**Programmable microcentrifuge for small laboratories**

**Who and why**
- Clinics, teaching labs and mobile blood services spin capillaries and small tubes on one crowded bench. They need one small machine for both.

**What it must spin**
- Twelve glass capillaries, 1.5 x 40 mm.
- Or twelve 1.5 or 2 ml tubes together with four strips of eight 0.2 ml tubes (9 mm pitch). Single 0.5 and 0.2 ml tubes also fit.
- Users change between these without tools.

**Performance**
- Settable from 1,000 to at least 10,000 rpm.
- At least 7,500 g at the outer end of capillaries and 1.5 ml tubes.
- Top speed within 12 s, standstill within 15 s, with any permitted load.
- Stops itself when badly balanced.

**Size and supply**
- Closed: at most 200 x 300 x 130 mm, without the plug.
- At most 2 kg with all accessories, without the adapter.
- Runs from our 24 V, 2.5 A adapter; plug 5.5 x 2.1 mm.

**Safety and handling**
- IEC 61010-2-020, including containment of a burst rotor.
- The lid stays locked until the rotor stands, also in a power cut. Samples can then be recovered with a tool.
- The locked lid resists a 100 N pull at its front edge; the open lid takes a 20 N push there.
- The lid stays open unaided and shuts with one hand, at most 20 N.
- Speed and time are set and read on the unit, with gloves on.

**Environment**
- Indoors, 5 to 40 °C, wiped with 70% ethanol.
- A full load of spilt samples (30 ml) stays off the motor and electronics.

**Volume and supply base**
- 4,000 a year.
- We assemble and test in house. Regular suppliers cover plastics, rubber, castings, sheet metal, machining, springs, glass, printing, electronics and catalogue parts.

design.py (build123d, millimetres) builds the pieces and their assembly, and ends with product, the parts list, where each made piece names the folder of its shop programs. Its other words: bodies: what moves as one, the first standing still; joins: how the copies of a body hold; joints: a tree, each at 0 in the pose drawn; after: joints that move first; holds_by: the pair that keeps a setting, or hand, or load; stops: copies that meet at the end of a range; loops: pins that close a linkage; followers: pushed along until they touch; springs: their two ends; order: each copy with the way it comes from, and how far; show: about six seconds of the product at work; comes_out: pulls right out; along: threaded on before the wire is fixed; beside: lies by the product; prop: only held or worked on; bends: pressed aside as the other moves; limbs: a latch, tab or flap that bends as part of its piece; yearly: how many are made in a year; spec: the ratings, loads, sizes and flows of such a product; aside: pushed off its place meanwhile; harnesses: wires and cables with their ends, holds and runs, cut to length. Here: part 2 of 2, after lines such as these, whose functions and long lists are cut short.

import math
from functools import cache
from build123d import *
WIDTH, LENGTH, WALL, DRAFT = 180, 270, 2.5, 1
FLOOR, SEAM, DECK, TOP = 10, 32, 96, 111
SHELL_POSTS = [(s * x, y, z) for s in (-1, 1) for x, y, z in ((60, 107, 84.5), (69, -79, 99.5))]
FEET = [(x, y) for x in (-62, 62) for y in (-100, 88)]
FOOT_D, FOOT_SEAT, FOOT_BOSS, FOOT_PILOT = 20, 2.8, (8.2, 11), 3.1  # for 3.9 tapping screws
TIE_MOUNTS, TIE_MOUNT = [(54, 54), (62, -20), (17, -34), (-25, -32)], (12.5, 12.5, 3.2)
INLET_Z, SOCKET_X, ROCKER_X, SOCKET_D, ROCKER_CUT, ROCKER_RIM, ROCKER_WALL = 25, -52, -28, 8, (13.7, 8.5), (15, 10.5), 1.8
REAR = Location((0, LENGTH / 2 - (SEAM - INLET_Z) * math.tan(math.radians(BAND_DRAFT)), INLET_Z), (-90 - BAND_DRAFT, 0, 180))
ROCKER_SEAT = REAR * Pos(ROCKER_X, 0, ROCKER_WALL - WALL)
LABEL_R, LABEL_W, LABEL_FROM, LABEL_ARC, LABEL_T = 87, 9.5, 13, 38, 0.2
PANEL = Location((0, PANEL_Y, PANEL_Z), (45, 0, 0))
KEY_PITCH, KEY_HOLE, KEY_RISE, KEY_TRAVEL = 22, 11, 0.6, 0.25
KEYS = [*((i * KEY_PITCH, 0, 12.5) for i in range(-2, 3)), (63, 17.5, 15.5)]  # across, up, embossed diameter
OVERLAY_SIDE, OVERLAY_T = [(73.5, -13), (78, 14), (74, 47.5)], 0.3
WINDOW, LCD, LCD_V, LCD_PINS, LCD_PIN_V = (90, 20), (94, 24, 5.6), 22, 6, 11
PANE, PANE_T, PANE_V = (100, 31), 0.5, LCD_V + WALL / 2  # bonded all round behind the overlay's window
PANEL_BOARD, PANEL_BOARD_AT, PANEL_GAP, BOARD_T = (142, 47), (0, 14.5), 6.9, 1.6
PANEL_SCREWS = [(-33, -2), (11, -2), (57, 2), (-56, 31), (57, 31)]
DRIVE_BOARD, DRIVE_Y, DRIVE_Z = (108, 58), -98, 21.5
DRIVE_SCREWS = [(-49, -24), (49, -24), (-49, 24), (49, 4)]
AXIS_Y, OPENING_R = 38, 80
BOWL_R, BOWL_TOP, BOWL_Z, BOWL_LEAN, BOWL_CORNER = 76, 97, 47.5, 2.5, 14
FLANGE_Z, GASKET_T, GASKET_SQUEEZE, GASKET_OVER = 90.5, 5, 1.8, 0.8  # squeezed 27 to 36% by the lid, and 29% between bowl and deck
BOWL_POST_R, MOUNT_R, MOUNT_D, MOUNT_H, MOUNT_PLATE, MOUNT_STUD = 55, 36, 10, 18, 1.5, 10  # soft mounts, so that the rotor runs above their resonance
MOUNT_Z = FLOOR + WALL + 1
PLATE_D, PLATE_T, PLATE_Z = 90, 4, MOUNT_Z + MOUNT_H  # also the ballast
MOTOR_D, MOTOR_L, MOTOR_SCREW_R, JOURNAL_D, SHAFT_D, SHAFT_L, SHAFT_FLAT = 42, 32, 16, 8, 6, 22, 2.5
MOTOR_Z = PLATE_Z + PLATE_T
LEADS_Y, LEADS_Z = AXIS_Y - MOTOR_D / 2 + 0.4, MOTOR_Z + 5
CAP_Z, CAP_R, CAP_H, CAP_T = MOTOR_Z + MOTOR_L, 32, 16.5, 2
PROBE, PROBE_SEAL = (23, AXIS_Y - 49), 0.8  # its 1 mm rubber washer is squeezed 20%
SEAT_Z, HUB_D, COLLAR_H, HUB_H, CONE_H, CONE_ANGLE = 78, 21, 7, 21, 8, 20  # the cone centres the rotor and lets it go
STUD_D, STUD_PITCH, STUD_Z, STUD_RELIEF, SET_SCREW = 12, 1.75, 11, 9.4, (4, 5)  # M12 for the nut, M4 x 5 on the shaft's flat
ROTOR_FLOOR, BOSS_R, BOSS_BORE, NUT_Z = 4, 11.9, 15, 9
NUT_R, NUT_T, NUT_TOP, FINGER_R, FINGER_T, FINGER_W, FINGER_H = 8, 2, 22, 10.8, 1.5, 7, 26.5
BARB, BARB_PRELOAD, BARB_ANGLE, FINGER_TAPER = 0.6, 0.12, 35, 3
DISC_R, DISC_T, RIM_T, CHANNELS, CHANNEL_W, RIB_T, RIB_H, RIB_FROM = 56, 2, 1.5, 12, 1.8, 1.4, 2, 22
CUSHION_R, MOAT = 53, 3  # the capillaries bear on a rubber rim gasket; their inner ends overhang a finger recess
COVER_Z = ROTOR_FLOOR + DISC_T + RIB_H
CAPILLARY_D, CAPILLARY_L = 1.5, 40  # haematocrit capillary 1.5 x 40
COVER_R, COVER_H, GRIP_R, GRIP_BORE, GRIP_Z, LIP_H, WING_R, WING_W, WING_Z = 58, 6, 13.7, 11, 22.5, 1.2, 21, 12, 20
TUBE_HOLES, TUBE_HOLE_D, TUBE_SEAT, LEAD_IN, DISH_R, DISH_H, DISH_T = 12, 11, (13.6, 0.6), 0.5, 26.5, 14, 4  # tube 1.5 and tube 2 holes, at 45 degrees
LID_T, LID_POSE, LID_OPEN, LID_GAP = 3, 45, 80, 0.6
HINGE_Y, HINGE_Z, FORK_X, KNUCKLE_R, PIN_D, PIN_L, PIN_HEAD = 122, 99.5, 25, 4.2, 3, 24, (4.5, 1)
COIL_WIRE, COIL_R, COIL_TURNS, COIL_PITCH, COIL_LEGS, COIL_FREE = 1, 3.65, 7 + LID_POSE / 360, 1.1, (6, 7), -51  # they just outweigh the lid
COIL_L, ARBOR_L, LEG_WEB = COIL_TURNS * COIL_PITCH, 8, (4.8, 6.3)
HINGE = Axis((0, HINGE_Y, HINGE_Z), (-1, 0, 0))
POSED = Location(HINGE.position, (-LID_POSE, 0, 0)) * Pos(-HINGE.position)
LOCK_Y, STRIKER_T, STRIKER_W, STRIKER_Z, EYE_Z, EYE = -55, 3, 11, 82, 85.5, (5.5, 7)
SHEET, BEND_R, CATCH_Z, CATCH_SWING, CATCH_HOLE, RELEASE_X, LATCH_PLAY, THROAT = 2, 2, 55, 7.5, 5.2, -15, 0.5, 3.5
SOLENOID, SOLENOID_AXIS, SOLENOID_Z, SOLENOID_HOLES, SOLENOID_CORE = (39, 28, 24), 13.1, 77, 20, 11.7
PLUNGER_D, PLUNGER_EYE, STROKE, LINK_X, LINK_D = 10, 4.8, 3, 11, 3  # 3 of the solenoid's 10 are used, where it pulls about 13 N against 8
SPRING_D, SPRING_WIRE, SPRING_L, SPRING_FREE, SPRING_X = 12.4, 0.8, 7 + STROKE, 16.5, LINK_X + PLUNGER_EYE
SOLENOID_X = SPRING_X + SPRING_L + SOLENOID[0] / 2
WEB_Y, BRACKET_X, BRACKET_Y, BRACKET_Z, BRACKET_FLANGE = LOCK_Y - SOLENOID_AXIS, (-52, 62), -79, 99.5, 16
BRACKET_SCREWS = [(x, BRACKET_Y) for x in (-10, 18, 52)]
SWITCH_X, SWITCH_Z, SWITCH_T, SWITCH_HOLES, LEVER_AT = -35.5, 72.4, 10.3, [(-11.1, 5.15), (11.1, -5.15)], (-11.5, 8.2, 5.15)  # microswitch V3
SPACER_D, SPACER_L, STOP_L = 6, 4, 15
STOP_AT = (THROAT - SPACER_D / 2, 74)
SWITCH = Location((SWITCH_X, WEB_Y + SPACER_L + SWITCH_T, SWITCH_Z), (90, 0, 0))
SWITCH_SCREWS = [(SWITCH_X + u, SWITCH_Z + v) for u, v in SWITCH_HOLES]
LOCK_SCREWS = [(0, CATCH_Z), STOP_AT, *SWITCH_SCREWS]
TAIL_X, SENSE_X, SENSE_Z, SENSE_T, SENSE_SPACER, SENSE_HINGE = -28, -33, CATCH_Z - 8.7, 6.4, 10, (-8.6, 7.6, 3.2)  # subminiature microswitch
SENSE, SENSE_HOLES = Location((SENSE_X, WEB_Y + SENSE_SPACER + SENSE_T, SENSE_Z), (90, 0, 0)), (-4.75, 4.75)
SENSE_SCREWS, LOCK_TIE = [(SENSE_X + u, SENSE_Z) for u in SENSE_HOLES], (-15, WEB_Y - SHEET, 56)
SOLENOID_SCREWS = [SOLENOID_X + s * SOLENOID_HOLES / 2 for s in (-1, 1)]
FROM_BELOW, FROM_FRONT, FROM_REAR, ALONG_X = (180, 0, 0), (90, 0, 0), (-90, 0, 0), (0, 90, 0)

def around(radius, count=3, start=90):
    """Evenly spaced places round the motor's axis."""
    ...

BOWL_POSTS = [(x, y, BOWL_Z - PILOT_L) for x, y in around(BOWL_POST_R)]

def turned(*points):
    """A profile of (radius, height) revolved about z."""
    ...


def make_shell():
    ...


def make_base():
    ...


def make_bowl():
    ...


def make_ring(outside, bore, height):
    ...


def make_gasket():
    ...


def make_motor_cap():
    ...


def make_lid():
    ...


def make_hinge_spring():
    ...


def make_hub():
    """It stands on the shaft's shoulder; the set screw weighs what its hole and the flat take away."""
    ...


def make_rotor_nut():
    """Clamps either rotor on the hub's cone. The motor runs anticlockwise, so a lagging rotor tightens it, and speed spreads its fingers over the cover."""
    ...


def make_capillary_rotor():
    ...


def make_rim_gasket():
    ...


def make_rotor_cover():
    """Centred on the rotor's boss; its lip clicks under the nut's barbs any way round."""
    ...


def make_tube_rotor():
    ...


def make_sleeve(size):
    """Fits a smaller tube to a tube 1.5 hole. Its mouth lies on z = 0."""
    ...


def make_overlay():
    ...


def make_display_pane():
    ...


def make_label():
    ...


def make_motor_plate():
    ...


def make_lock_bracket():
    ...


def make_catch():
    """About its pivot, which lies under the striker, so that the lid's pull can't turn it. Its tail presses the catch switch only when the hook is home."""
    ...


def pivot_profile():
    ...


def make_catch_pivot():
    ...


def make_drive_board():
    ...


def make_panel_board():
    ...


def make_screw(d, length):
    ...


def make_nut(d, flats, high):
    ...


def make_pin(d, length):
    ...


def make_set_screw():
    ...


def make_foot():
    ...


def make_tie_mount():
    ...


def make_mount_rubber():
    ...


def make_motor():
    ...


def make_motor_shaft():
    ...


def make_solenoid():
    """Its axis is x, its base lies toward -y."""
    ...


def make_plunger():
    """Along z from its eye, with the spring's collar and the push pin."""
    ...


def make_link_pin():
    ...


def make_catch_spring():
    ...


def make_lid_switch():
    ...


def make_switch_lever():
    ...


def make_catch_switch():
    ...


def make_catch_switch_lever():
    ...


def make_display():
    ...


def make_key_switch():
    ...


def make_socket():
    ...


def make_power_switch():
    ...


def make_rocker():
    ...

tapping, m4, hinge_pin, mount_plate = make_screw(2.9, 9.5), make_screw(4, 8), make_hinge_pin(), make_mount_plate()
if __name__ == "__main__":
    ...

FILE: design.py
    short_tapping, thick_tapping, m3, short_m3, long_m3 = make_screw(2.9, 8), make_screw(3.9, 13), make_screw(3, 6), make_screw(3, 4), make_screw(3, 20)
    foot, rubber, coil, label = make_foot(), make_mount_rubber(), make_hinge_spring(), make_label()
    spacer, washer, nut, m4_nut = make_ring(SPACER_D, 3.2, SPACER_L), make_ring(7, 3.2, 0.5), make_nut(3, 5.5, 2.4), make_nut(4, 7, 3.2)
    key_switch, key_button, capillary, tie_mount = make_key_switch(), make_pin(3.5, 4.3), make_ring(CAPILLARY_D, 1.1, CAPILLARY_L), make_tie_mount()
    wave_washer, arbor, thin_spacer, m2 = make_ring(9, 4.3, 0.5), make_ring(SPACER_D, 3.2, ARBOR_L), make_ring(4, 2.2, SENSE_SPACER), make_screw(2, 20)
    wide_sleeve, narrow_sleeve, sleeve_rows = make_sleeve("0.5"), make_sleeve("0.2"), GridLocations(16, 16, 2, TUBE_HOLES // 2).local_locations
    seat, on_board, pivot_end = Pos(0, AXIS_Y, SEAT_Z), PANEL * Pos(0, 0, -PANEL_GAP), WEB_Y + pivot_profile()[-1][1]
    channel = Location((CUSHION_R - CAPILLARY_L - 0.02, 0, ROTOR_FLOOR + DISC_T + CAPILLARY_D / 2), ALONG_X)
    assembly = Compound(children=[
        Location() * make_base(),  # Base-1
        *[Pos(x, y, FLOOR) * foot for x, y in FEET],  # Foot
        *[Location((x, y, FLOOR - FOOT_SEAT), FROM_BELOW) * thick_tapping for x, y in FEET],  # Foot screw
        *[Pos(x, y, MOUNT_Z) * mount_plate for x, y in around(MOUNT_R)],  # Mount plate
        *[Location((x, y, PLATE_Z), FROM_BELOW) * mount_plate for x, y in around(MOUNT_R)],  # Mount plate
        *[Pos(x, y, MOUNT_Z) * rubber for x, y in around(MOUNT_R)],  # Mount rubber
        *[Location((x, y, FLOOR), FROM_BELOW) * wave_washer for x, y in around(MOUNT_R)],  # Mount washer
        *[Location((x, y, FLOOR - 0.5), FROM_BELOW) * m4_nut for x, y in around(MOUNT_R)],  # Mount nut
        Pos(0, AXIS_Y, PLATE_Z) * make_motor_plate(),  # Motor plate-1
        Pos(0, AXIS_Y, MOTOR_Z) * make_motor(),  # Motor-1
        Pos(0, AXIS_Y, MOTOR_Z) * make_motor_shaft(),  # Motor shaft-1
        *[Location((x, y, PLATE_Z), FROM_BELOW) * m4 for x, y in around(MOTOR_SCREW_R)],  # Motor screw
        *[Pos(x, y, MOTOR_Z) * m4_nut for x, y in around(MOUNT_R)],  # Plate nut
        Pos(0, AXIS_Y, CAP_Z) * make_motor_cap(),  # Motor cap-1
        *[Pos(x, y, CAP_Z + CAP_T) * m3 for x, y in around(MOTOR_SCREW_R, 2, 0)],  # Cap screw
        seat * make_hub(),  # Hub-1
        seat * Location((SHAFT_FLAT + SET_SCREW[1], 0, -COLLAR_H / 2), ALONG_X) * make_set_screw(),  # Hub screw-1
        seat * make_capillary_rotor(),  # Capillary rotor-1
        seat * Pos(0, 0, COVER_Z - RIB_H) * make_rim_gasket(),  # Rim gasket-1
        seat * make_rotor_nut(),  # Rotor nut-1
        *[seat * Rot(0, 0, a) * channel * capillary for a in (0, 180)],  # Capillary
        seat * make_rotor_cover(),  # Rotor cover-1
        Pos(115, 190, 0) * make_tube_rotor(),  # Tube rotor-1
        *[Pos(112, 80) * place * wide_sleeve for place in sleeve_rows],  # Wide sleeve
        *[Pos(144, 80) * place * narrow_sleeve for place in sleeve_rows],  # Narrow sleeve
        Pos(0, AXIS_Y, 0) * make_bowl(),  # Bowl-1
        *[Location((x, y, z - WALL), FROM_BELOW) * tapping for x, y, z in BOWL_POSTS],  # Bowl screw
        Pos(0, AXIS_Y, FLANGE_Z) * make_gasket(),  # Gasket-1
        Pos(*PROBE, BOWL_Z - PROBE_SEAL) * turned((0, -5), (4, -5), (4, 0), (2, 0), (2, 7), (0, 7)),  # Thermistor-1
        Pos(*PROBE, BOWL_Z - PROBE_SEAL) * make_ring(8, 4, 1),  # Thermistor seal-1
        Pos(*PROBE, BOWL_Z + WALL) * m4_nut,  # Thermistor nut-1
        Pos(0, DRIVE_Y, DRIVE_Z) * make_drive_board(),  # Drive board-1
        *[Pos(x, DRIVE_Y + y, DRIVE_Z + BOARD_T) * tapping for x, y in DRIVE_SCREWS],  # Board screw
        *[Pos(x, y, FLOOR + WALL) * tie_mount for x, y in TIE_MOUNTS],  # Tie mount
        REAR * Pos(SOCKET_X, 0) * make_socket(),  # DC socket-1
        REAR * Pos(SOCKET_X, 0, -WALL - 2) * make_nut(SOCKET_D, 10, 2),  # Socket nut-1
        ROCKER_SEAT * make_power_switch(),  # Power switch-1
        ROCKER_SEAT * make_rocker(),  # Rocker-1
        Location() * make_shell(),  # Shell-1
        *[Location((x, y, z - WALL), FROM_BELOW) * tapping for x, y, z in SHELL_POSTS],  # Shell screw
        on_board * Pos(0, 0, -BOARD_T) * make_panel_board(),  # Panel board-1
        on_board * Pos(0, LCD_V) * make_display(),  # Display-1
        *[on_board * Pos(u, v) * key_switch for u, v, _ in KEYS],  # Key switch
        *[on_board * Pos(u, v, 2.7) * key_button for u, v, _ in KEYS],  # Key button
        *[on_board * Location((u, v, -BOARD_T), FROM_BELOW) * washer for u, v in PANEL_SCREWS],  # Panel washer
        *[on_board * Location((u, v, -BOARD_T - 0.5), FROM_BELOW) * short_tapping for u, v in PANEL_SCREWS],  # Panel screw
        PANEL * Pos(0, 0, -OVERLAY_T) * make_overlay(),  # Overlay-1
        PANEL * Pos(0, PANE_V, -OVERLAY_T - PANE_T) * make_display_pane(),  # Display pane-1
        *[Location((0, AXIS_Y, DECK), (0, 0, a - 90)) * label for a in (LABEL_FROM, -LABEL_FROM - LABEL_ARC)],  # Label
        Location() * make_lock_bracket(),  # Lock bracket-1
        *[Location((x, y, BRACKET_Z - SHEET), FROM_BELOW) * tapping for x, y in BRACKET_SCREWS],  # Bracket screw
        Location((0, WEB_Y, CATCH_Z), FROM_REAR) * make_catch_pivot(),  # Catch pivot-1
        Location((0, LOCK_Y + SHEET / 2, CATCH_Z), FROM_FRONT) * make_catch(),  # Catch-1
        Location((0, pivot_end, CATCH_Z), FROM_REAR) * washer,  # Pivot washer-1
        Location((0, pivot_end + 0.5, CATCH_Z), FROM_REAR) * long_m3,  # Pivot screw-1
        Location((STOP_AT[0], WEB_Y, STOP_AT[1]), FROM_REAR) * make_ring(SPACER_D, 3.2, STOP_L),  # Catch stop-1
        Location((STOP_AT[0], WEB_Y + STOP_L, STOP_AT[1]), FROM_REAR) * long_m3,  # Stop screw-1
        Pos(SOLENOID_X, LOCK_Y, SOLENOID_Z) * make_solenoid(),  # Solenoid-1
        *[Location((x, WEB_Y - SHEET, SOLENOID_Z), FROM_FRONT) * short_m3 for x in SOLENOID_SCREWS],  # Solenoid screw
        Location((LINK_X, LOCK_Y, SOLENOID_Z), ALONG_X) * make_plunger(),  # Plunger-1
        Location((SPRING_X, LOCK_Y, SOLENOID_Z), ALONG_X) * make_catch_spring(),  # Catch spring-1
        Location((LINK_X, LOCK_Y + PLUNGER_D / 2, SOLENOID_Z), FROM_FRONT) * make_link_pin(),  # Link pin-1
        SWITCH * make_lid_switch(),  # Lid switch-1
        SWITCH * make_switch_lever(),  # Switch lever-1
        *[Location((x, WEB_Y, z), FROM_REAR) * spacer for x, z in SWITCH_SCREWS],  # Switch spacer
        *[Location((x, SWITCH.position.Y, z), FROM_REAR) * long_m3 for x, z in SWITCH_SCREWS],  # Switch screw
        *[Location((x, WEB_Y - SHEET, z), FROM_FRONT) * nut for x, z in LOCK_SCREWS],  # Lock nut
        SENSE * make_catch_switch(),  # Catch switch-1
        SENSE * make_catch_switch_lever(),  # Catch switch lever-1
        *[Location((x, WEB_Y, z), FROM_REAR) * thin_spacer for x, z in SENSE_SCREWS],  # Catch switch spacer
        *[Location((x, SENSE.position.Y, z), FROM_REAR) * m2 for x, z in SENSE_SCREWS],  # Catch switch screw
        Location(LOCK_TIE, (90, 0, 90)) * tie_mount,  # Tie mount-5
        POSED * make_lid(),  # Lid-1
        *[Location((s * (FORK_X + PIN_L / 2), HINGE_Y, HINGE_Z), (0, s * 90, 0)) * hinge_pin for s in (-1, 1)],  # Hinge pin
        *[Pos(x - COIL_L / 2, HINGE_Y, HINGE_Z) * Plane.YZ.location * coil for x in (-FORK_X, FORK_X)],  # Hinge spring
        *[Location((x - ARBOR_L / 2, HINGE_Y, HINGE_Z), ALONG_X) * arbor for x in (-FORK_X, FORK_X)],  # Spring arbor
    ])


def copies(name, last):
    return [f"{name}-{i}" for i in range(1, last + 1)]


def at(frame, *point):
    return [round(v, 3) for v in (frame * Pos(*point)).position]


def way(frame, *direction):
    return at(Rot(frame.orientation), *direction)


def made(folder, material, finish, **more):
    return {"folder": folder, "material": material, "finish": finish, **more}


def bought(name, material, finish, grams, *threads):
    return {"bought": name, "material": material, "finish": finish, "grams": grams, "threads": list(threads)}


def thread(d, pitch, start, along, male=False):
    return {"male": male, "d": d, "pitch": pitch, "from": list(start), "to": list(Vector(start) + Vector(along))}


def put(names, source, travel):
    return {"put": [names] if isinstance(names, str) else names, "from": source, "travel": travel}


def plug(reference, board="Drive board-1", **more):
    return {"board": board, "ref": reference, **more}


def wire_end(copy, by, place, out, **more):
    return {"on": copy, "by": by, "at": list(place), "out": out, **more}


def floor_tie(i):
    return {"tie": f"Tie mount-{i}", "at": [*TIE_MOUNTS[i - 1], FLOOR + WALL + TIE_MOUNT[2] + 1.7], "along": FRONT}


def wall_tape(x):
    """Inside the shell's front; the loop beyond it lets the shell stand clear while it is plugged in."""
    return {"by": "tape", "on": "Shell-1", "at": [x, WALL + 2 - LENGTH / 2, SEAM + 16], "along": RIGHT, "after": "Bracket screw-1"}


def pin_to_pin(start, end, size, amps, nets):
    return [[net, f"{start}.{i}", f"{end}.{i}", f"{size} {colour}", amps] for i, (net, colour) in enumerate(nets.items(), 1)]


def act(name, joint, grip, place, by, *curve):
    return {"act": name, "joint": joint, "from": curve[0][0], "to": curve[-1][0], "grip": grip, "at": list(place), "hold": "Shell-1", "by": by, "curve": curve, "source": "worked"}


def key_act(i):
    return act("key press", f"key {i}", f"Key button-{i}", at(PANEL, *KEYS[i - 1][:2], 0), ["the bought switch's dome"], [0, 0], [0.15, 2.2], [0.2, 1.3], [KEY_TRAVEL, 2.5])


def mate_act(name, mate, hold, *curve):
    return {"act": name, "mate": mate, "from": curve[0][0], "to": curve[-1][0], "hold": hold, "by": [], "curve": curve, "source": "worked"}


MOTOR = "brushless motor 42 x 32 with Hall sensors, 24 V 40 W, 13000 rpm, shaft 8 stepped to 6 with a flat"
MOUNT = "rubber buffer mount 10 x 18 M4, 35 Shore A, two studs 10 mm"
PULL = "pull solenoid 24 V, 30 W at 10% duty, frame 39 x 28 x 24, stroke 10, without spring"
SUBMINIATURE = "subminiature microswitch with lever, 20 x 10, gold contacts, 0.1 A, 0.5 N, solder"
MICROSWITCH = "microswitch V3 with a 50 mm lever, gold contacts, 0.1 A, 0.4 N"
TACT = "tactile key switch 6 x 6, 7 high, SMD, 1.6 N"
ROCKER = "rocker switch 15 x 10.5, 1-pole, 3 A"
SOCKET = "DC barrel socket, panel 5.5 x 2.1, M8, 24 V 3 A"
ABOVE, BELOW, FRONT, BACK, LEFT, RIGHT = [0, 0, 1], [0, 0, -1], [0, -1, 0], [0, 1, 0], [-1, 0, 0], [1, 0, 0]
PANEL_OUT, PANEL_IN, REAR_OUT, REAR_IN = way(PANEL, 0, 0, 1), way(PANEL, 0, 0, -1), way(REAR, 0, 0, 1), way(REAR, 0, 0, -1)
SPINDLE, UNDER_LID = [0, AXIS_Y, SEAT_Z], [[0, 0, 30], [150, 0, 0]]
SHUT, OPEN, PINCH, LIFT, UNDONE = -LID_POSE, LID_OPEN - LID_POSE, -3.5, 25, 6 * 360
PRESS_MARK, WING, RIM = at(POSED, 0, LOCK_Y, TOP), [WING_R - 2, AXIS_Y, SEAT_Z + WING_Z + 1], [DISC_R, AXIS_Y, SEAT_Z + COVER_Z - 2]
FINGERS = {"front finger": -1, "rear finger": 1}
FLUTE, SLEEVES = [FINGER_R - 0.3, AXIS_Y, SEAT_Z + NUT_TOP - 4], copies("Wide sleeve", TUBE_HOLES) + copies("Narrow sleeve", TUBE_HOLES)
COVER_SNAP, NUT_SEAT = [*FINGERS, *([finger, "Rotor cover-1"] for finger in FINGERS)], [["Rotor nut-1", "Capillary rotor-1"], ["Rotor nut-1", "Hub-1"]]

product = {
    "name": "Programmable microcentrifuge",
    "yearly": 4000,
    "pieces": {
        "Shell": made("shell", "ABS", "#e6e6e4 plastic"),
        "Base": made("base", "ABS", "#454c53 plastic"),
        "Bowl": made("bowl", "ABS", "#d2d2d2 plastic"),
        "Lid": made("lid", "PC", "#1c2426 clear"),
        "Capillary rotor": made("capillary_rotor", "PC", "#2c3034 plastic"),
        "Rotor cover": made("rotor_cover", "PC", "#1c2426 clear"),
        "Tube rotor": made("tube_rotor", "PA6-GF30", "black plastic"),
        "Rotor nut": made("rotor_nut", "acetal (POM)", "#24282b plastic", threads=[thread(STUD_D, STUD_PITCH, (0, 0, STUD_Z), (0, 0, NUT_TOP - STUD_Z))]),
        "Rim gasket": made("rim_gasket", "rubber EPDM", "black rubber"),
        "Wide sleeve": made("wide_sleeve", "PP", "black plastic"),
        "Narrow sleeve": made("narrow_sleeve", "PP", "black plastic"),
        "Display pane": made("display_pane", "PET", "clear"),
        "Motor cap": made("motor_cap", "PA6-GF30", "black plastic"),
        "Gasket": made("gasket", "foam", "black rubber"),
        "Overlay": made("overlay", "PC", "#49515a plastic"),
        "Label": made("label", "PET", "#14a8a0 plastic"),
        "Hub": made("hub", "aluminium 6061-T6", "#202224 anodised aluminium", threads=[thread(STUD_D, STUD_PITCH, (0, 0, STUD_Z), (0, 0, HUB_H - STUD_Z), male=True)]),
        "Motor plate": made("motor_plate", "mild steel S235", "zinc steel"),
        "Lock bracket": made("lock_bracket", "steel DC01", "zinc steel"),
        "Catch": made("catch", "steel DC01", "zinc steel"),
        "Catch pivot": made("catch_pivot", "brass C360", "brass"),
        "Catch spring": made("catch_spring", "stainless steel 304", "steel"),
        "Hinge pin": made("hinge_pin", "stainless steel 420", "steel"),
        "Hinge spring": made("hinge_spring", "stainless spring steel 301", "steel", flexible=True),
        "Drive board": made("drive_board", "FR4", "green"),
        "Panel board": made("panel_board", "FR4", "green"),
        "Motor": bought(MOTOR, "steel", "black paint", 230,
                        *[thread(4, 0.7, (x, y - AXIS_Y, 0), (0, 0, 6)) for x, y in around(MOTOR_SCREW_R)],
                        *[thread(3, 0.5, (x, 0, MOTOR_L), (0, 0, -6)) for x in (-MOTOR_SCREW_R, MOTOR_SCREW_R)]),
        "Motor shaft": bought(MOTOR, "steel", "steel", 11),
        "Mount plate": bought(MOUNT, "zinc steel", "zinc steel", 1.8, thread(4, 0.7, (0, 0, 0), (0, 0, -MOUNT_STUD), male=True)),
        "Mount rubber": bought(MOUNT, "rubber", "black rubber", 1.3),
        "Foot": bought("rubber foot 20 x 10 with moulded-in washer, screw hole M4", "rubber", "black rubber", 3.4),
        "Solenoid": bought(PULL, "zinc steel", "zinc steel", 95, *[thread(3, 0.5, (x - SOLENOID_X, -SOLENOID_AXIS, 0), (0, 1.6, 0)) for x in SOLENOID_SCREWS]),
        "Plunger": bought(PULL, "nickel-plated steel", "steel", 26),
        "Link pin": bought("slotted spring pin 3 x 10, heavy duty", "spring steel", "steel", 0.3),
        "Lid switch": bought(MICROSWITCH, "PBT", "black plastic", 6.1),
        "Switch lever": bought(MICROSWITCH, "stainless steel", "steel", 1),
        "Catch switch": bought(SUBMINIATURE, "PBT", "black plastic", 1.6),
        "Catch switch lever": bought(SUBMINIATURE, "stainless steel", "steel", 0.15),
        "Key switch": bought(TACT, "PA6", "black plastic", 0.25),
        "Key button": bought(TACT, "POM", "grey plastic", 0.06),
        "Display": bought("segment LCD module 94 x 24 with I2C driver and LED backlight, 5 V 0.15 W", "glass", "black plastic", 22),
        "Power switch": bought(ROCKER, "PA66", "black plastic", 1.6),
        "Rocker": bought(ROCKER, "PA66", "black plastic", 0.4),
        "DC socket": bought(SOCKET, "PA6", "black plastic", 2, thread(SOCKET_D, 0.75, (0, 0, 0), (0, 0, -9), male=True)),
        "Socket nut": bought("panel nut M8 x 0.75, 10 across flats", "brass", "nickel", 0.7, thread(SOCKET_D, 0.75, (0, 0, 0), (0, 0, 2))),
        "Thermistor": bought("NTC thermistor probe 10k, M4 stud", "brass", "brass", 3, thread(4, 0.7, (0, 0, 0), (0, 0, 7), male=True)),
        "Thermistor seal": bought("EPDM washer 4 x 8 x 1", "rubber", "black rubber", 0.05),
        "Capillary": {**bought("glass capillary 1.5 x 40", "glass", "clear", 0.1), "prop": True},
        "Tie mount": bought("self-adhesive tie mount 12.5 x 12.5", "nylon", "white plastic", 0.3),
        "Switch spacer": bought("round spacer M3 x 4, bore 3.2, outside 6, nylon", "nylon", "white plastic", 0.1),
        "Catch switch spacer": bought("round spacer M2 x 10, bore 2.2, outside 4, nylon", "nylon", "white plastic", 0.1),
        "Spring arbor": bought("round spacer M3 x 8, bore 3.2, outside 6, nylon", "nylon", "white plastic", 0.2),
        "Catch stop": bought("round spacer M3 x 15, bore 3.2, outside 6, nylon", "nylon", "white plastic", 0.35),
        **{f"{name} screw": {"bought": "TAPPING 2.9x9.5"} for name in ("Bowl", "Board", "Shell", "Bracket")},
        **{f"{name} screw": {"bought": f"ISO7045 {size}"} for name, size in {
            "Motor": "M4x8 with liquid thread lock", "Cap": "M3x6 nylon patch", "Solenoid": "M3x4 nylon patch", "Catch switch": "M2x20 nylon patch"}.items()},
        "Mount nut": {"bought": "ISO4032 M4"}, "Plate nut": {"bought": "ISO4032 M4 with liquid thread lock"},  # on the rubber mounts they run free until they seat
        "Hub screw": {"bought": "ISO4026 M4x5 nylon patch"},
        **{name: {"bought": size} for name, size in {
            "Pivot screw": "ISO7045 M3x20", "Stop screw": "ISO7045 M3x20", "Switch screw": "ISO7045 M3x20", "Lock nut": "ISO4032 M3", "Pivot washer": "ISO7089 M3",
            "Foot screw": "TAPPING 3.9x13", "Panel screw": "TAPPING 2.9x8", "Panel washer": "ISO7089 M3", "Thermistor nut": "ISO4032 M4", "Mount washer": "DIN137 M4"}.items()},
    },
    "bodies": {  # motor, plate and cap float on their rubber mounts
        "frame": ["Base-1"], "lid": ["Lid-1"], "catch": ["Catch-1"], "plunger": ["Plunger-1", "Link pin-1"], "switch lever": ["Switch lever-1"],
        "spindle": ["Motor shaft-1", "Hub-1", "Hub screw-1"], "rotor": ["Capillary rotor-1", "Rim gasket-1", *copies("Capillary", 2)], "nut": ["Rotor nut-1"], "cover": ["Rotor cover-1"],
        "catch switch lever": ["Catch switch lever-1"], "rocker": ["Rocker-1"], **{f"key {i}": [f"Key button-{i}"] for i in range(1, 7)},
    },
    "joins": [
        ["Rim gasket-1", "Capillary rotor-1", "press"], ["Display pane-1", "Overlay-1", "glue"], ["Link pin-1", "Plunger-1", "press"],
        ["Gasket-1", "Bowl-1", "press"], ["Power switch-1", "Base-1", "snap"],
        *[[name, "Capillary rotor-1", "rests"] for name in copies("Capillary", 2)],
        *[[name, "Base-1", "glue"] for name in copies("Tie mount", 4)], ["Tie mount-5", "Lock bracket-1", "glue"],
        *[[name, "Shell-1", "press"] for name in copies("Hinge pin", 2)],
        *[[name, "Shell-1", "glue"] for name in ["Overlay-1", *copies("Label", 2)]],
        *[[name, "Panel board-1", "solder"] for name in ["Display-1", *copies("Key switch", 6)]],
    ],
    "joints": [
        {"name": "lid", "type": "hinge", "on": "frame", "moves": "lid", "at": list(HINGE.position), "axis": LEFT, "range": [SHUT, OPEN], "after": {"catch": CATCH_SWING}, "holds_by": "posed"},  # its springs carry it and hold it at the open stop; in shutting, its striker cams the catch aside
        {"name": "catch", "type": "hinge", "on": "frame", "moves": "catch", "at": [0, LOCK_Y, CATCH_Z], "axis": BACK, "range": [0, CATCH_SWING]},
        {"name": "plunger", "type": "slide", "on": "frame", "moves": "plunger", "at": [SOLENOID_X, LOCK_Y, SOLENOID_Z], "axis": RIGHT, "range": [0, STROKE]},
        {"name": "lid switch", "type": "hinge", "on": "frame", "moves": "switch lever", "at": at(SWITCH, *LEVER_AT), "axis": BACK, "range": [0, 6.8]},
        {"name": "catch switch", "type": "hinge", "on": "frame", "moves": "catch switch lever", "at": at(SENSE, *SENSE_HINGE), "axis": BACK, "range": [-9.1, 1.4]},
        {"name": "spindle", "type": "hinge", "on": "frame", "moves": "spindle", "at": SPINDLE, "axis": ABOVE},
        {"name": "nut", "type": "screw", "on": "spindle", "moves": "nut", "at": SPINDLE, "axis": ABOVE, "pitch": STUD_PITCH, "range": [0, UNDONE], "comes_out": True,
         "after": {"lid": OPEN, "cover": LIFT}},
        {"name": "rotor", "type": "slide", "on": "spindle", "moves": "rotor", "at": SPINDLE, "axis": ABOVE, "range": [0, LIFT], "comes_out": True,
         "after": {"lid": OPEN, "cover": LIFT, "nut": UNDONE}, "holds_by": "hand"},
        {"name": "cover", "type": "slide", "on": "rotor", "moves": "cover", "at": SPINDLE, "axis": ABOVE, "range": [0, LIFT], "comes_out": True,
         "after": {"lid": OPEN}, "holds_by": "hand"},  # once seated, the fingers' barbs hold it
        {"name": "power", "type": "hinge", "on": "frame", "moves": "rocker", "at": at(ROCKER_SEAT, 0, 0, 0), "axis": way(REAR, 0, 1, 0), "range": [0, 22]},
        *[{"name": f"key {i}", "type": "slide", "on": "frame", "moves": f"key {i}", "at": at(PANEL, u, v, 0), "axis": PANEL_IN, "range": [0, KEY_TRAVEL]}
          for i, (u, v, _) in enumerate(KEYS, 1)],
    ],
    "stops": [{"joint": "rotor", "at": 0, "between": ["Capillary rotor-1", "Hub-1"]}, {"joint": "nut", "at": 0, "between": NUT_SEAT[0]},
              {"joint": "catch", "at": 0, "between": ["Catch-1", "Catch stop-1"]}, *[{"joint": "lid", "at": angle, "between": ["Lid-1", "Shell-1"]} for angle in (SHUT, OPEN)]],
    "loops": [{"between": ["catch", "plunger"], "type": "slot", "at": [LINK_X, LOCK_Y, SOLENOID_Z], "axis": BACK, "along": ABOVE}],
    "followers": [{"joint": "lid switch", "between": ["Switch lever-1", "Lid-1"], "toward": -1},
                  {"joint": "catch switch", "between": ["Catch switch lever-1", "Catch-1"], "toward": -1},
                  *[{"joint": finger, "between": [finger, "Rotor cover-1"], "toward": 1} for finger in FINGERS]],
    "limbs": [{"name": finger, "of": "Rotor nut-1", "box": [[-FINGER_W / 2 - 0.5, min(s * 8.5, s * 13), NUT_Z + NUT_T + 0.1], [FINGER_W / 2 + 0.5, max(s * 8.5, s * 13), FINGER_H + 1]],
               "at": [0, AXIS_Y + s * (FINGER_R - FINGER_T / 2), SEAT_Z + NUT_Z + NUT_T], "axis": [-s, 0, 0], "range": [PINCH, 0]} for finger, s in FINGERS.items()],
    "bends": [["Gasket-1", "Lid-1"]],
    "springs": [
        {"copy": "Catch spring-1", "from": ["plunger", [SPRING_X, LOCK_Y, SOLENOID_Z]], "to": ["frame", [SPRING_X + SPRING_L, LOCK_Y, SOLENOID_Z]]},
        *[{"copy": f"Hinge spring-{i}", "from": ["frame", [x - COIL_L / 2, HINGE_Y + COIL_R, HINGE_Z - COIL_LEGS[0]]],
           "to": ["lid", at(POSED, x + COIL_L / 2, HINGE_Y - COIL_LEGS[1], HINGE_Z + COIL_R)]} for i, x in ((1, -FORK_X), (2, FORK_X))],
    ],
    "beside": ["Tube rotor-1", *SLEEVES],
    "harnesses": [
        {"name": "Supply", "after": "Board screw-1",
         "ends": {"board": plug("J1"),
                  "socket": wire_end("DC socket-1", "solder", at(REAR, SOCKET_X, 0, -13), REAR_IN, row=RIGHT, pitch=5),
                  "switch": wire_end("Power switch-1", "solder", at(ROCKER_SEAT, 2.5, 0, -16.5), REAR_IN, row=LEFT, pitch=5)},
         "holds": {"fork": {"at": [44, 82, 20], "along": FRONT}, "tie 1": floor_tie(1), "tie 2": floor_tie(2)},
         "runs": [["socket", 45, "fork", 32, "tie 1", 77, "tie 2", 80, "board"], ["switch", 46, "fork"]],
         "wires": [["INLET", "socket.1", "switch.1", "AWG22 brown", 2.4], ["VIN", "switch.2", "board.1", "AWG22 red", 2.4], ["GND", "socket.2", "board.2", "AWG22 black", 2.4]]},
        {"name": "Motor", "after": "Board screw-1",
         "ends": {"board": plug("J2"), "motor": wire_end("Motor-1", "lead", [6, LEADS_Y, LEADS_Z], FRONT, row=RIGHT, pitch=1.6)},
         "holds": {"tie": floor_tie(3)}, "runs": [["motor", 70, "tie", 55, "board"]],
         "wires": pin_to_pin("motor", "board", "AWG22", 2.2, {"U": "yellow", "V": "green", "W": "blue"})},
        {"name": "Hall", "after": "Board screw-1",
         "ends": {"board": plug("J3"), "motor": wire_end("Motor-1", "lead", [-6, LEADS_Y, LEADS_Z], FRONT, row=RIGHT, pitch=0.9)},
         "holds": {"tie": floor_tie(4)}, "runs": [["motor", 70, "tie", 55, "board"]],
         "wires": pin_to_pin("motor", "board", "AWG28", 0.02, {"HC": "blue", "HB": "green", "HA": "yellow", "GND": "black", "+5V": "red"})},
        {"name": "Thermistor", "after": "@chamber",
         "ends": {"board": plug("J4"), "probe": wire_end("Thermistor-1", "lead", [*PROBE, BOWL_Z - PROBE_SEAL - 5], BELOW, row=RIGHT, pitch=1)},
         "runs": [["probe", 100, "board"]], "wires": pin_to_pin("probe", "board", "AWG28", 0.001, {"NTC": "white", "GND": "black"})},
        {"name": "Panel", "after": "Panel screw-1",
         "ends": {"board": plug("J6", after="@top"), "panel": plug("J1", "Panel board-1")},
         "holds": {"tape": wall_tape(-40)}, "runs": [["panel", 75, [-62, -118, 50], "tape", 140, [-8, -118, 46], [-8, -90, 46], [-35, -90, 50], "board"]],
         "wires": pin_to_pin("panel", "board", "AWG26", 0.05, {"+5V": "red", "GND": "black", "SDA": "white", "SCL": "yellow"})},

        {"name": "Lock", "after": "Tie mount-5",  # lid switch and catch switch in series: the bridge wakes only with the lid down and the hook home
         "ends": {"board": plug("J5", after="@top"),
                  "common": wire_end("Lid switch-1", "solder", at(SWITCH, -9, -15.95, SWITCH_T / 2), BELOW),
                  "contact": wire_end("Lid switch-1", "solder", at(SWITCH, 18.9, -1.75, SWITCH_T / 2 + 1), BELOW),
                  "catch common": wire_end("Catch switch-1", "solder", at(SENSE, -8, -9.3, SENSE_T / 2), BELOW),
                  "catch contact": wire_end("Catch switch-1", "solder", at(SENSE, 0.8, -9.3, SENSE_T / 2), BELOW),
                  "coil": wire_end("Solenoid-1", "lead", [SOLENOID_X, LOCK_Y, SOLENOID_Z - 10.5], BELOW, row=RIGHT, pitch=2)},
         "holds": {"tie": {"tie": "Tie mount-5", "at": at(Pos(LOCK_TIE), 0, -TIE_MOUNT[2] - 1.3, 0), "along": RIGHT}, "tape": wall_tape(30)},
         "runs": [["common", 33, [-47, -62, 36], "catch common"], ["contact", 65, [-22, -64, 42], [-26, -70, 38], "tie"], ["catch contact", 55, [-34, -72, 36], "tie"],
                  ["tie", 90, "tape", 140, [62, -118, 46], [55, -95, 46], [22, -108, 48], "board"], ["coil", 115, [35, -78, 56], [16, -115, 56], "tape"]],
         "wires": [["+5V", "contact.1", "board.1", "AWG26 orange", 0.01], ["DOWN", "common.1", "catch common.1", "AWG26 grey", 0.01],
                   ["LID", "catch contact.1", "board.2", "AWG26 white", 0.01],
                   ["COIL", "coil.1", "board.3", "AWG26 blue", 1.25], ["+24V", "coil.2", "board.4", "AWG26 red", 1.25]]},
    ],
    "order": [
        {"put": ["Base-1"]},
        put(copies("Foot", 4), BELOW, 15), put(copies("Foot screw", 4), BELOW, 20),
        put(copies("Mount plate", 6) + copies("Mount rubber", 3), ABOVE, 100), put(copies("Mount washer", 3), BELOW, 20), put(copies("Mount nut", 3), BELOW, 20),
        put("DC socket-1", REAR_OUT, 20), {"put": ["Socket nut-1"], "path": [way(REAR, 0, 0, -12), [0, 0, 90]]},
        put(["Power switch-1", "Rocker-1"], REAR_OUT, 25), put(copies("Tie mount", 4), ABOVE, 100),
        {"group": "drive", "steps": [
            {"put": ["Motor-1", "Motor shaft-1"]}, put("Motor plate-1", BELOW, 10), put(copies("Motor screw", 3), BELOW, 15)]},
        put("@drive", ABOVE, 90), put(copies("Plate nut", 3), ABOVE, 80),
        put("Drive board-1", ABOVE, 90), put(copies("Board screw", 4), ABOVE, 90),
        {"group": "chamber", "steps": [{"put": ["Thermistor-1"]}, put("Thermistor seal-1", ABOVE, 10), put("Bowl-1", ABOVE, 20), put("Thermistor nut-1", ABOVE, 50)]},
        put("@chamber", ABOVE, 80), put(copies("Bowl screw", 3), BELOW, 50),
        put("Motor cap-1", ABOVE, 50), put(copies("Cap screw", 2), ABOVE, 40), put("Hub-1", ABOVE, 30), {"put": ["Hub screw-1"], "path": [[20, 0, 0], [0, 0, 35]]},
        {"group": "top", "steps": [
            {"put": ["Shell-1"]},
            {"group": "panel", "steps": [{"put": ["Panel board-1"]}, put(copies("Key switch", 6) + copies("Key button", 6), PANEL_OUT, 10), put("Display-1", PANEL_OUT, 10)]},
            put("@panel", PANEL_IN, 110), put(copies("Panel washer", 5), PANEL_IN, 100), put(copies("Panel screw", 5), PANEL_IN, 100),
            put("Display pane-1", PANEL_OUT, 10), put("Overlay-1", PANEL_OUT, 10), put(copies("Label", 2), ABOVE, 20),
            {"group": "lock", "steps": [
                {"put": ["Lock bracket-1"]}, put(copies("Switch spacer", 2), BACK, 10), put(["Lid switch-1", "Switch lever-1"], BACK, 10),
                put(copies("Switch screw", 2), BACK, 20), put("Catch stop-1", BACK, 20), put("Stop screw-1", BACK, 30), put("Catch pivot-1", BACK, 20),
                {"group": "actuator", "steps": [
                    {"put": ["Plunger-1"]}, put("Catch-1", LEFT, 20), put("Link pin-1", BACK, 20), put("Catch spring-1", RIGHT, 70), put("Solenoid-1", RIGHT, 70)]},
                put("@actuator", BACK, 30), put(copies("Solenoid screw", 2), FRONT, 20), put("Pivot washer-1", BACK, 15), put("Pivot screw-1", BACK, 30),
                put(copies("Lock nut", 4), FRONT, 20), put(copies("Catch switch spacer", 2), BACK, 20), put(["Catch switch-1", "Catch switch lever-1"], BACK, 20),
                put(copies("Catch switch screw", 2), BACK, 30), put("Tie mount-5", FRONT, 20)]},
            put("@lock", BELOW, 80), put(copies("Bracket screw", 3), BELOW, 80)]},
        put("@top", ABOVE, 90), put(copies("Shell screw", 4), BELOW, 110), put("Gasket-1", ABOVE, 20),
        *[step for i in (1, 2) for step in ({"group": f"coil {i}", "steps": [{"put": [f"Hinge spring-{i}"]}, put(f"Spring arbor-{i}", RIGHT, 12)]}, put(f"@coil {i}", ABOVE, 20))],
        put("Lid-1", ABOVE, 30), put("Hinge pin-1", LEFT, 80), put("Hinge pin-2", RIGHT, 80),
        *[{"put": [name], "path": UNDER_LID} for name in ("Capillary rotor-1", "Rim gasket-1", "Rotor nut-1")], {"put": copies("Capillary", 2), "path": UNDER_LID},
        {"put": ["Rotor cover-1"], "path": UNDER_LID, "aside": {finger: [0, -s * BARB, 0] for finger, s in FINGERS.items()}},
        put(["Tube rotor-1", *SLEEVES], ABOVE, 30),
    ],
    "spec": {
        "volts": 24, "watts": 57, "rpm": 12000, "rcf": 8530, "grams": 1700, "range_c": [5, 40], "wetted": copies("Capillary", 2), "meets": ["water", "ethanol"],
        "mates": [["Tube rotor-1", "tube 1.5 hole"], ["Tube rotor-1", "tube 2 hole"], ["Tube rotor-1", "tube 0.2 hole"], ["Tube rotor-1", "pitch 9"],
                  ["Wide sleeve-1", "tube 0.5 hole"], ["Narrow sleeve-1", "tube 0.2 hole"]],
        "acts": [
            act("switch on", "power", "Rocker-1", at(ROCKER_SEAT, 4, 0, 3), ["the bought switch's toggle"], [0, 0], [8, 3], [14, 0], [22, 1]),
            key_act(6),
            act("lift the lid", "lid", "Lid-1", PRESS_MARK, copies("Hinge spring", 2), [SHUT + 2, -0.2], [0, 0.05], [OPEN, -0.05]),
            act("pull the rotor cover off", "cover", "Rotor cover-1", WING, COVER_SNAP, [0, 3], [0.6, 14], [1, 3], [2, 3], [4, 0.3], [LIFT, 0.3]),
            mate_act("thin pick", "capillary 1.5 x 40", "Capillary rotor-1", [0, 0.05], [10, 0.01]),
            {**act("undo the rotor nut", "nut", "Rotor nut-1", FLUTE, NUT_SEAT, [0, 300], [20, 3], [UNDONE, 3]), "hold": "Capillary rotor-1"},
            act("lift the rotor off", "rotor", "Capillary rotor-1", RIM, [], [0, 0.3], [LIFT, 0.3]),
            mate_act("tube from hole", "tube 1.5", "Tube rotor-1", [0, 0.3], [35, 0.03]),
            act("set the rotor on", "rotor", "Capillary rotor-1", RIM, [], [LIFT, -0.3], [0, -0.3]),
            {**act("tighten the rotor nut", "nut", "Rotor nut-1", FLUTE, NUT_SEAT, [UNDONE, 3], [20, 3], [0, 400]), "hold": "Capillary rotor-1"},
            act("press the rotor cover on", "cover", "Rotor cover-1", WING, COVER_SNAP, [LIFT, -0.3], [3.4, 0], [2.4, 10], [0.8, 3], [0, 0]),
            act("lid latch", "lid", "Lid-1", PRESS_MARK, [*copies("Hinge spring", 2), ["Lid-1", "Gasket-1"], ["Lid-1", "Catch-1"]], [OPEN, 0.1], [0, 0.1], [SHUT + 3, 0.4], [SHUT + 1.7, 7], [SHUT + 0.7, 3], [SHUT, 12]),
        ],
    },
    "show": [
        {"move": {"power": 22}, "seconds": 0.3}, {"light": True, "seconds": 0.3}, {"move": {"lid": SHUT + 5}, "seconds": 0.9},
        {"move": {"lid": SHUT + 2, "catch": CATCH_SWING}, "seconds": 0.2}, {"move": {"lid": SHUT}, "seconds": 0.1}, {"move": {"catch": 0}, "seconds": 0.1},
        {"move": {"key 5": KEY_TRAVEL}, "seconds": 0.2}, {"move": {"key 5": 0, "spindle": 1800}, "seconds": 2.5},
        {"move": {"key 6": KEY_TRAVEL, "catch": CATCH_SWING}, "seconds": 0.2}, {"move": {"key 6": 0, "lid": OPEN}, "seconds": 1.2}, {"move": {"catch": 0}, "seconds": 0.1},
    ],
}
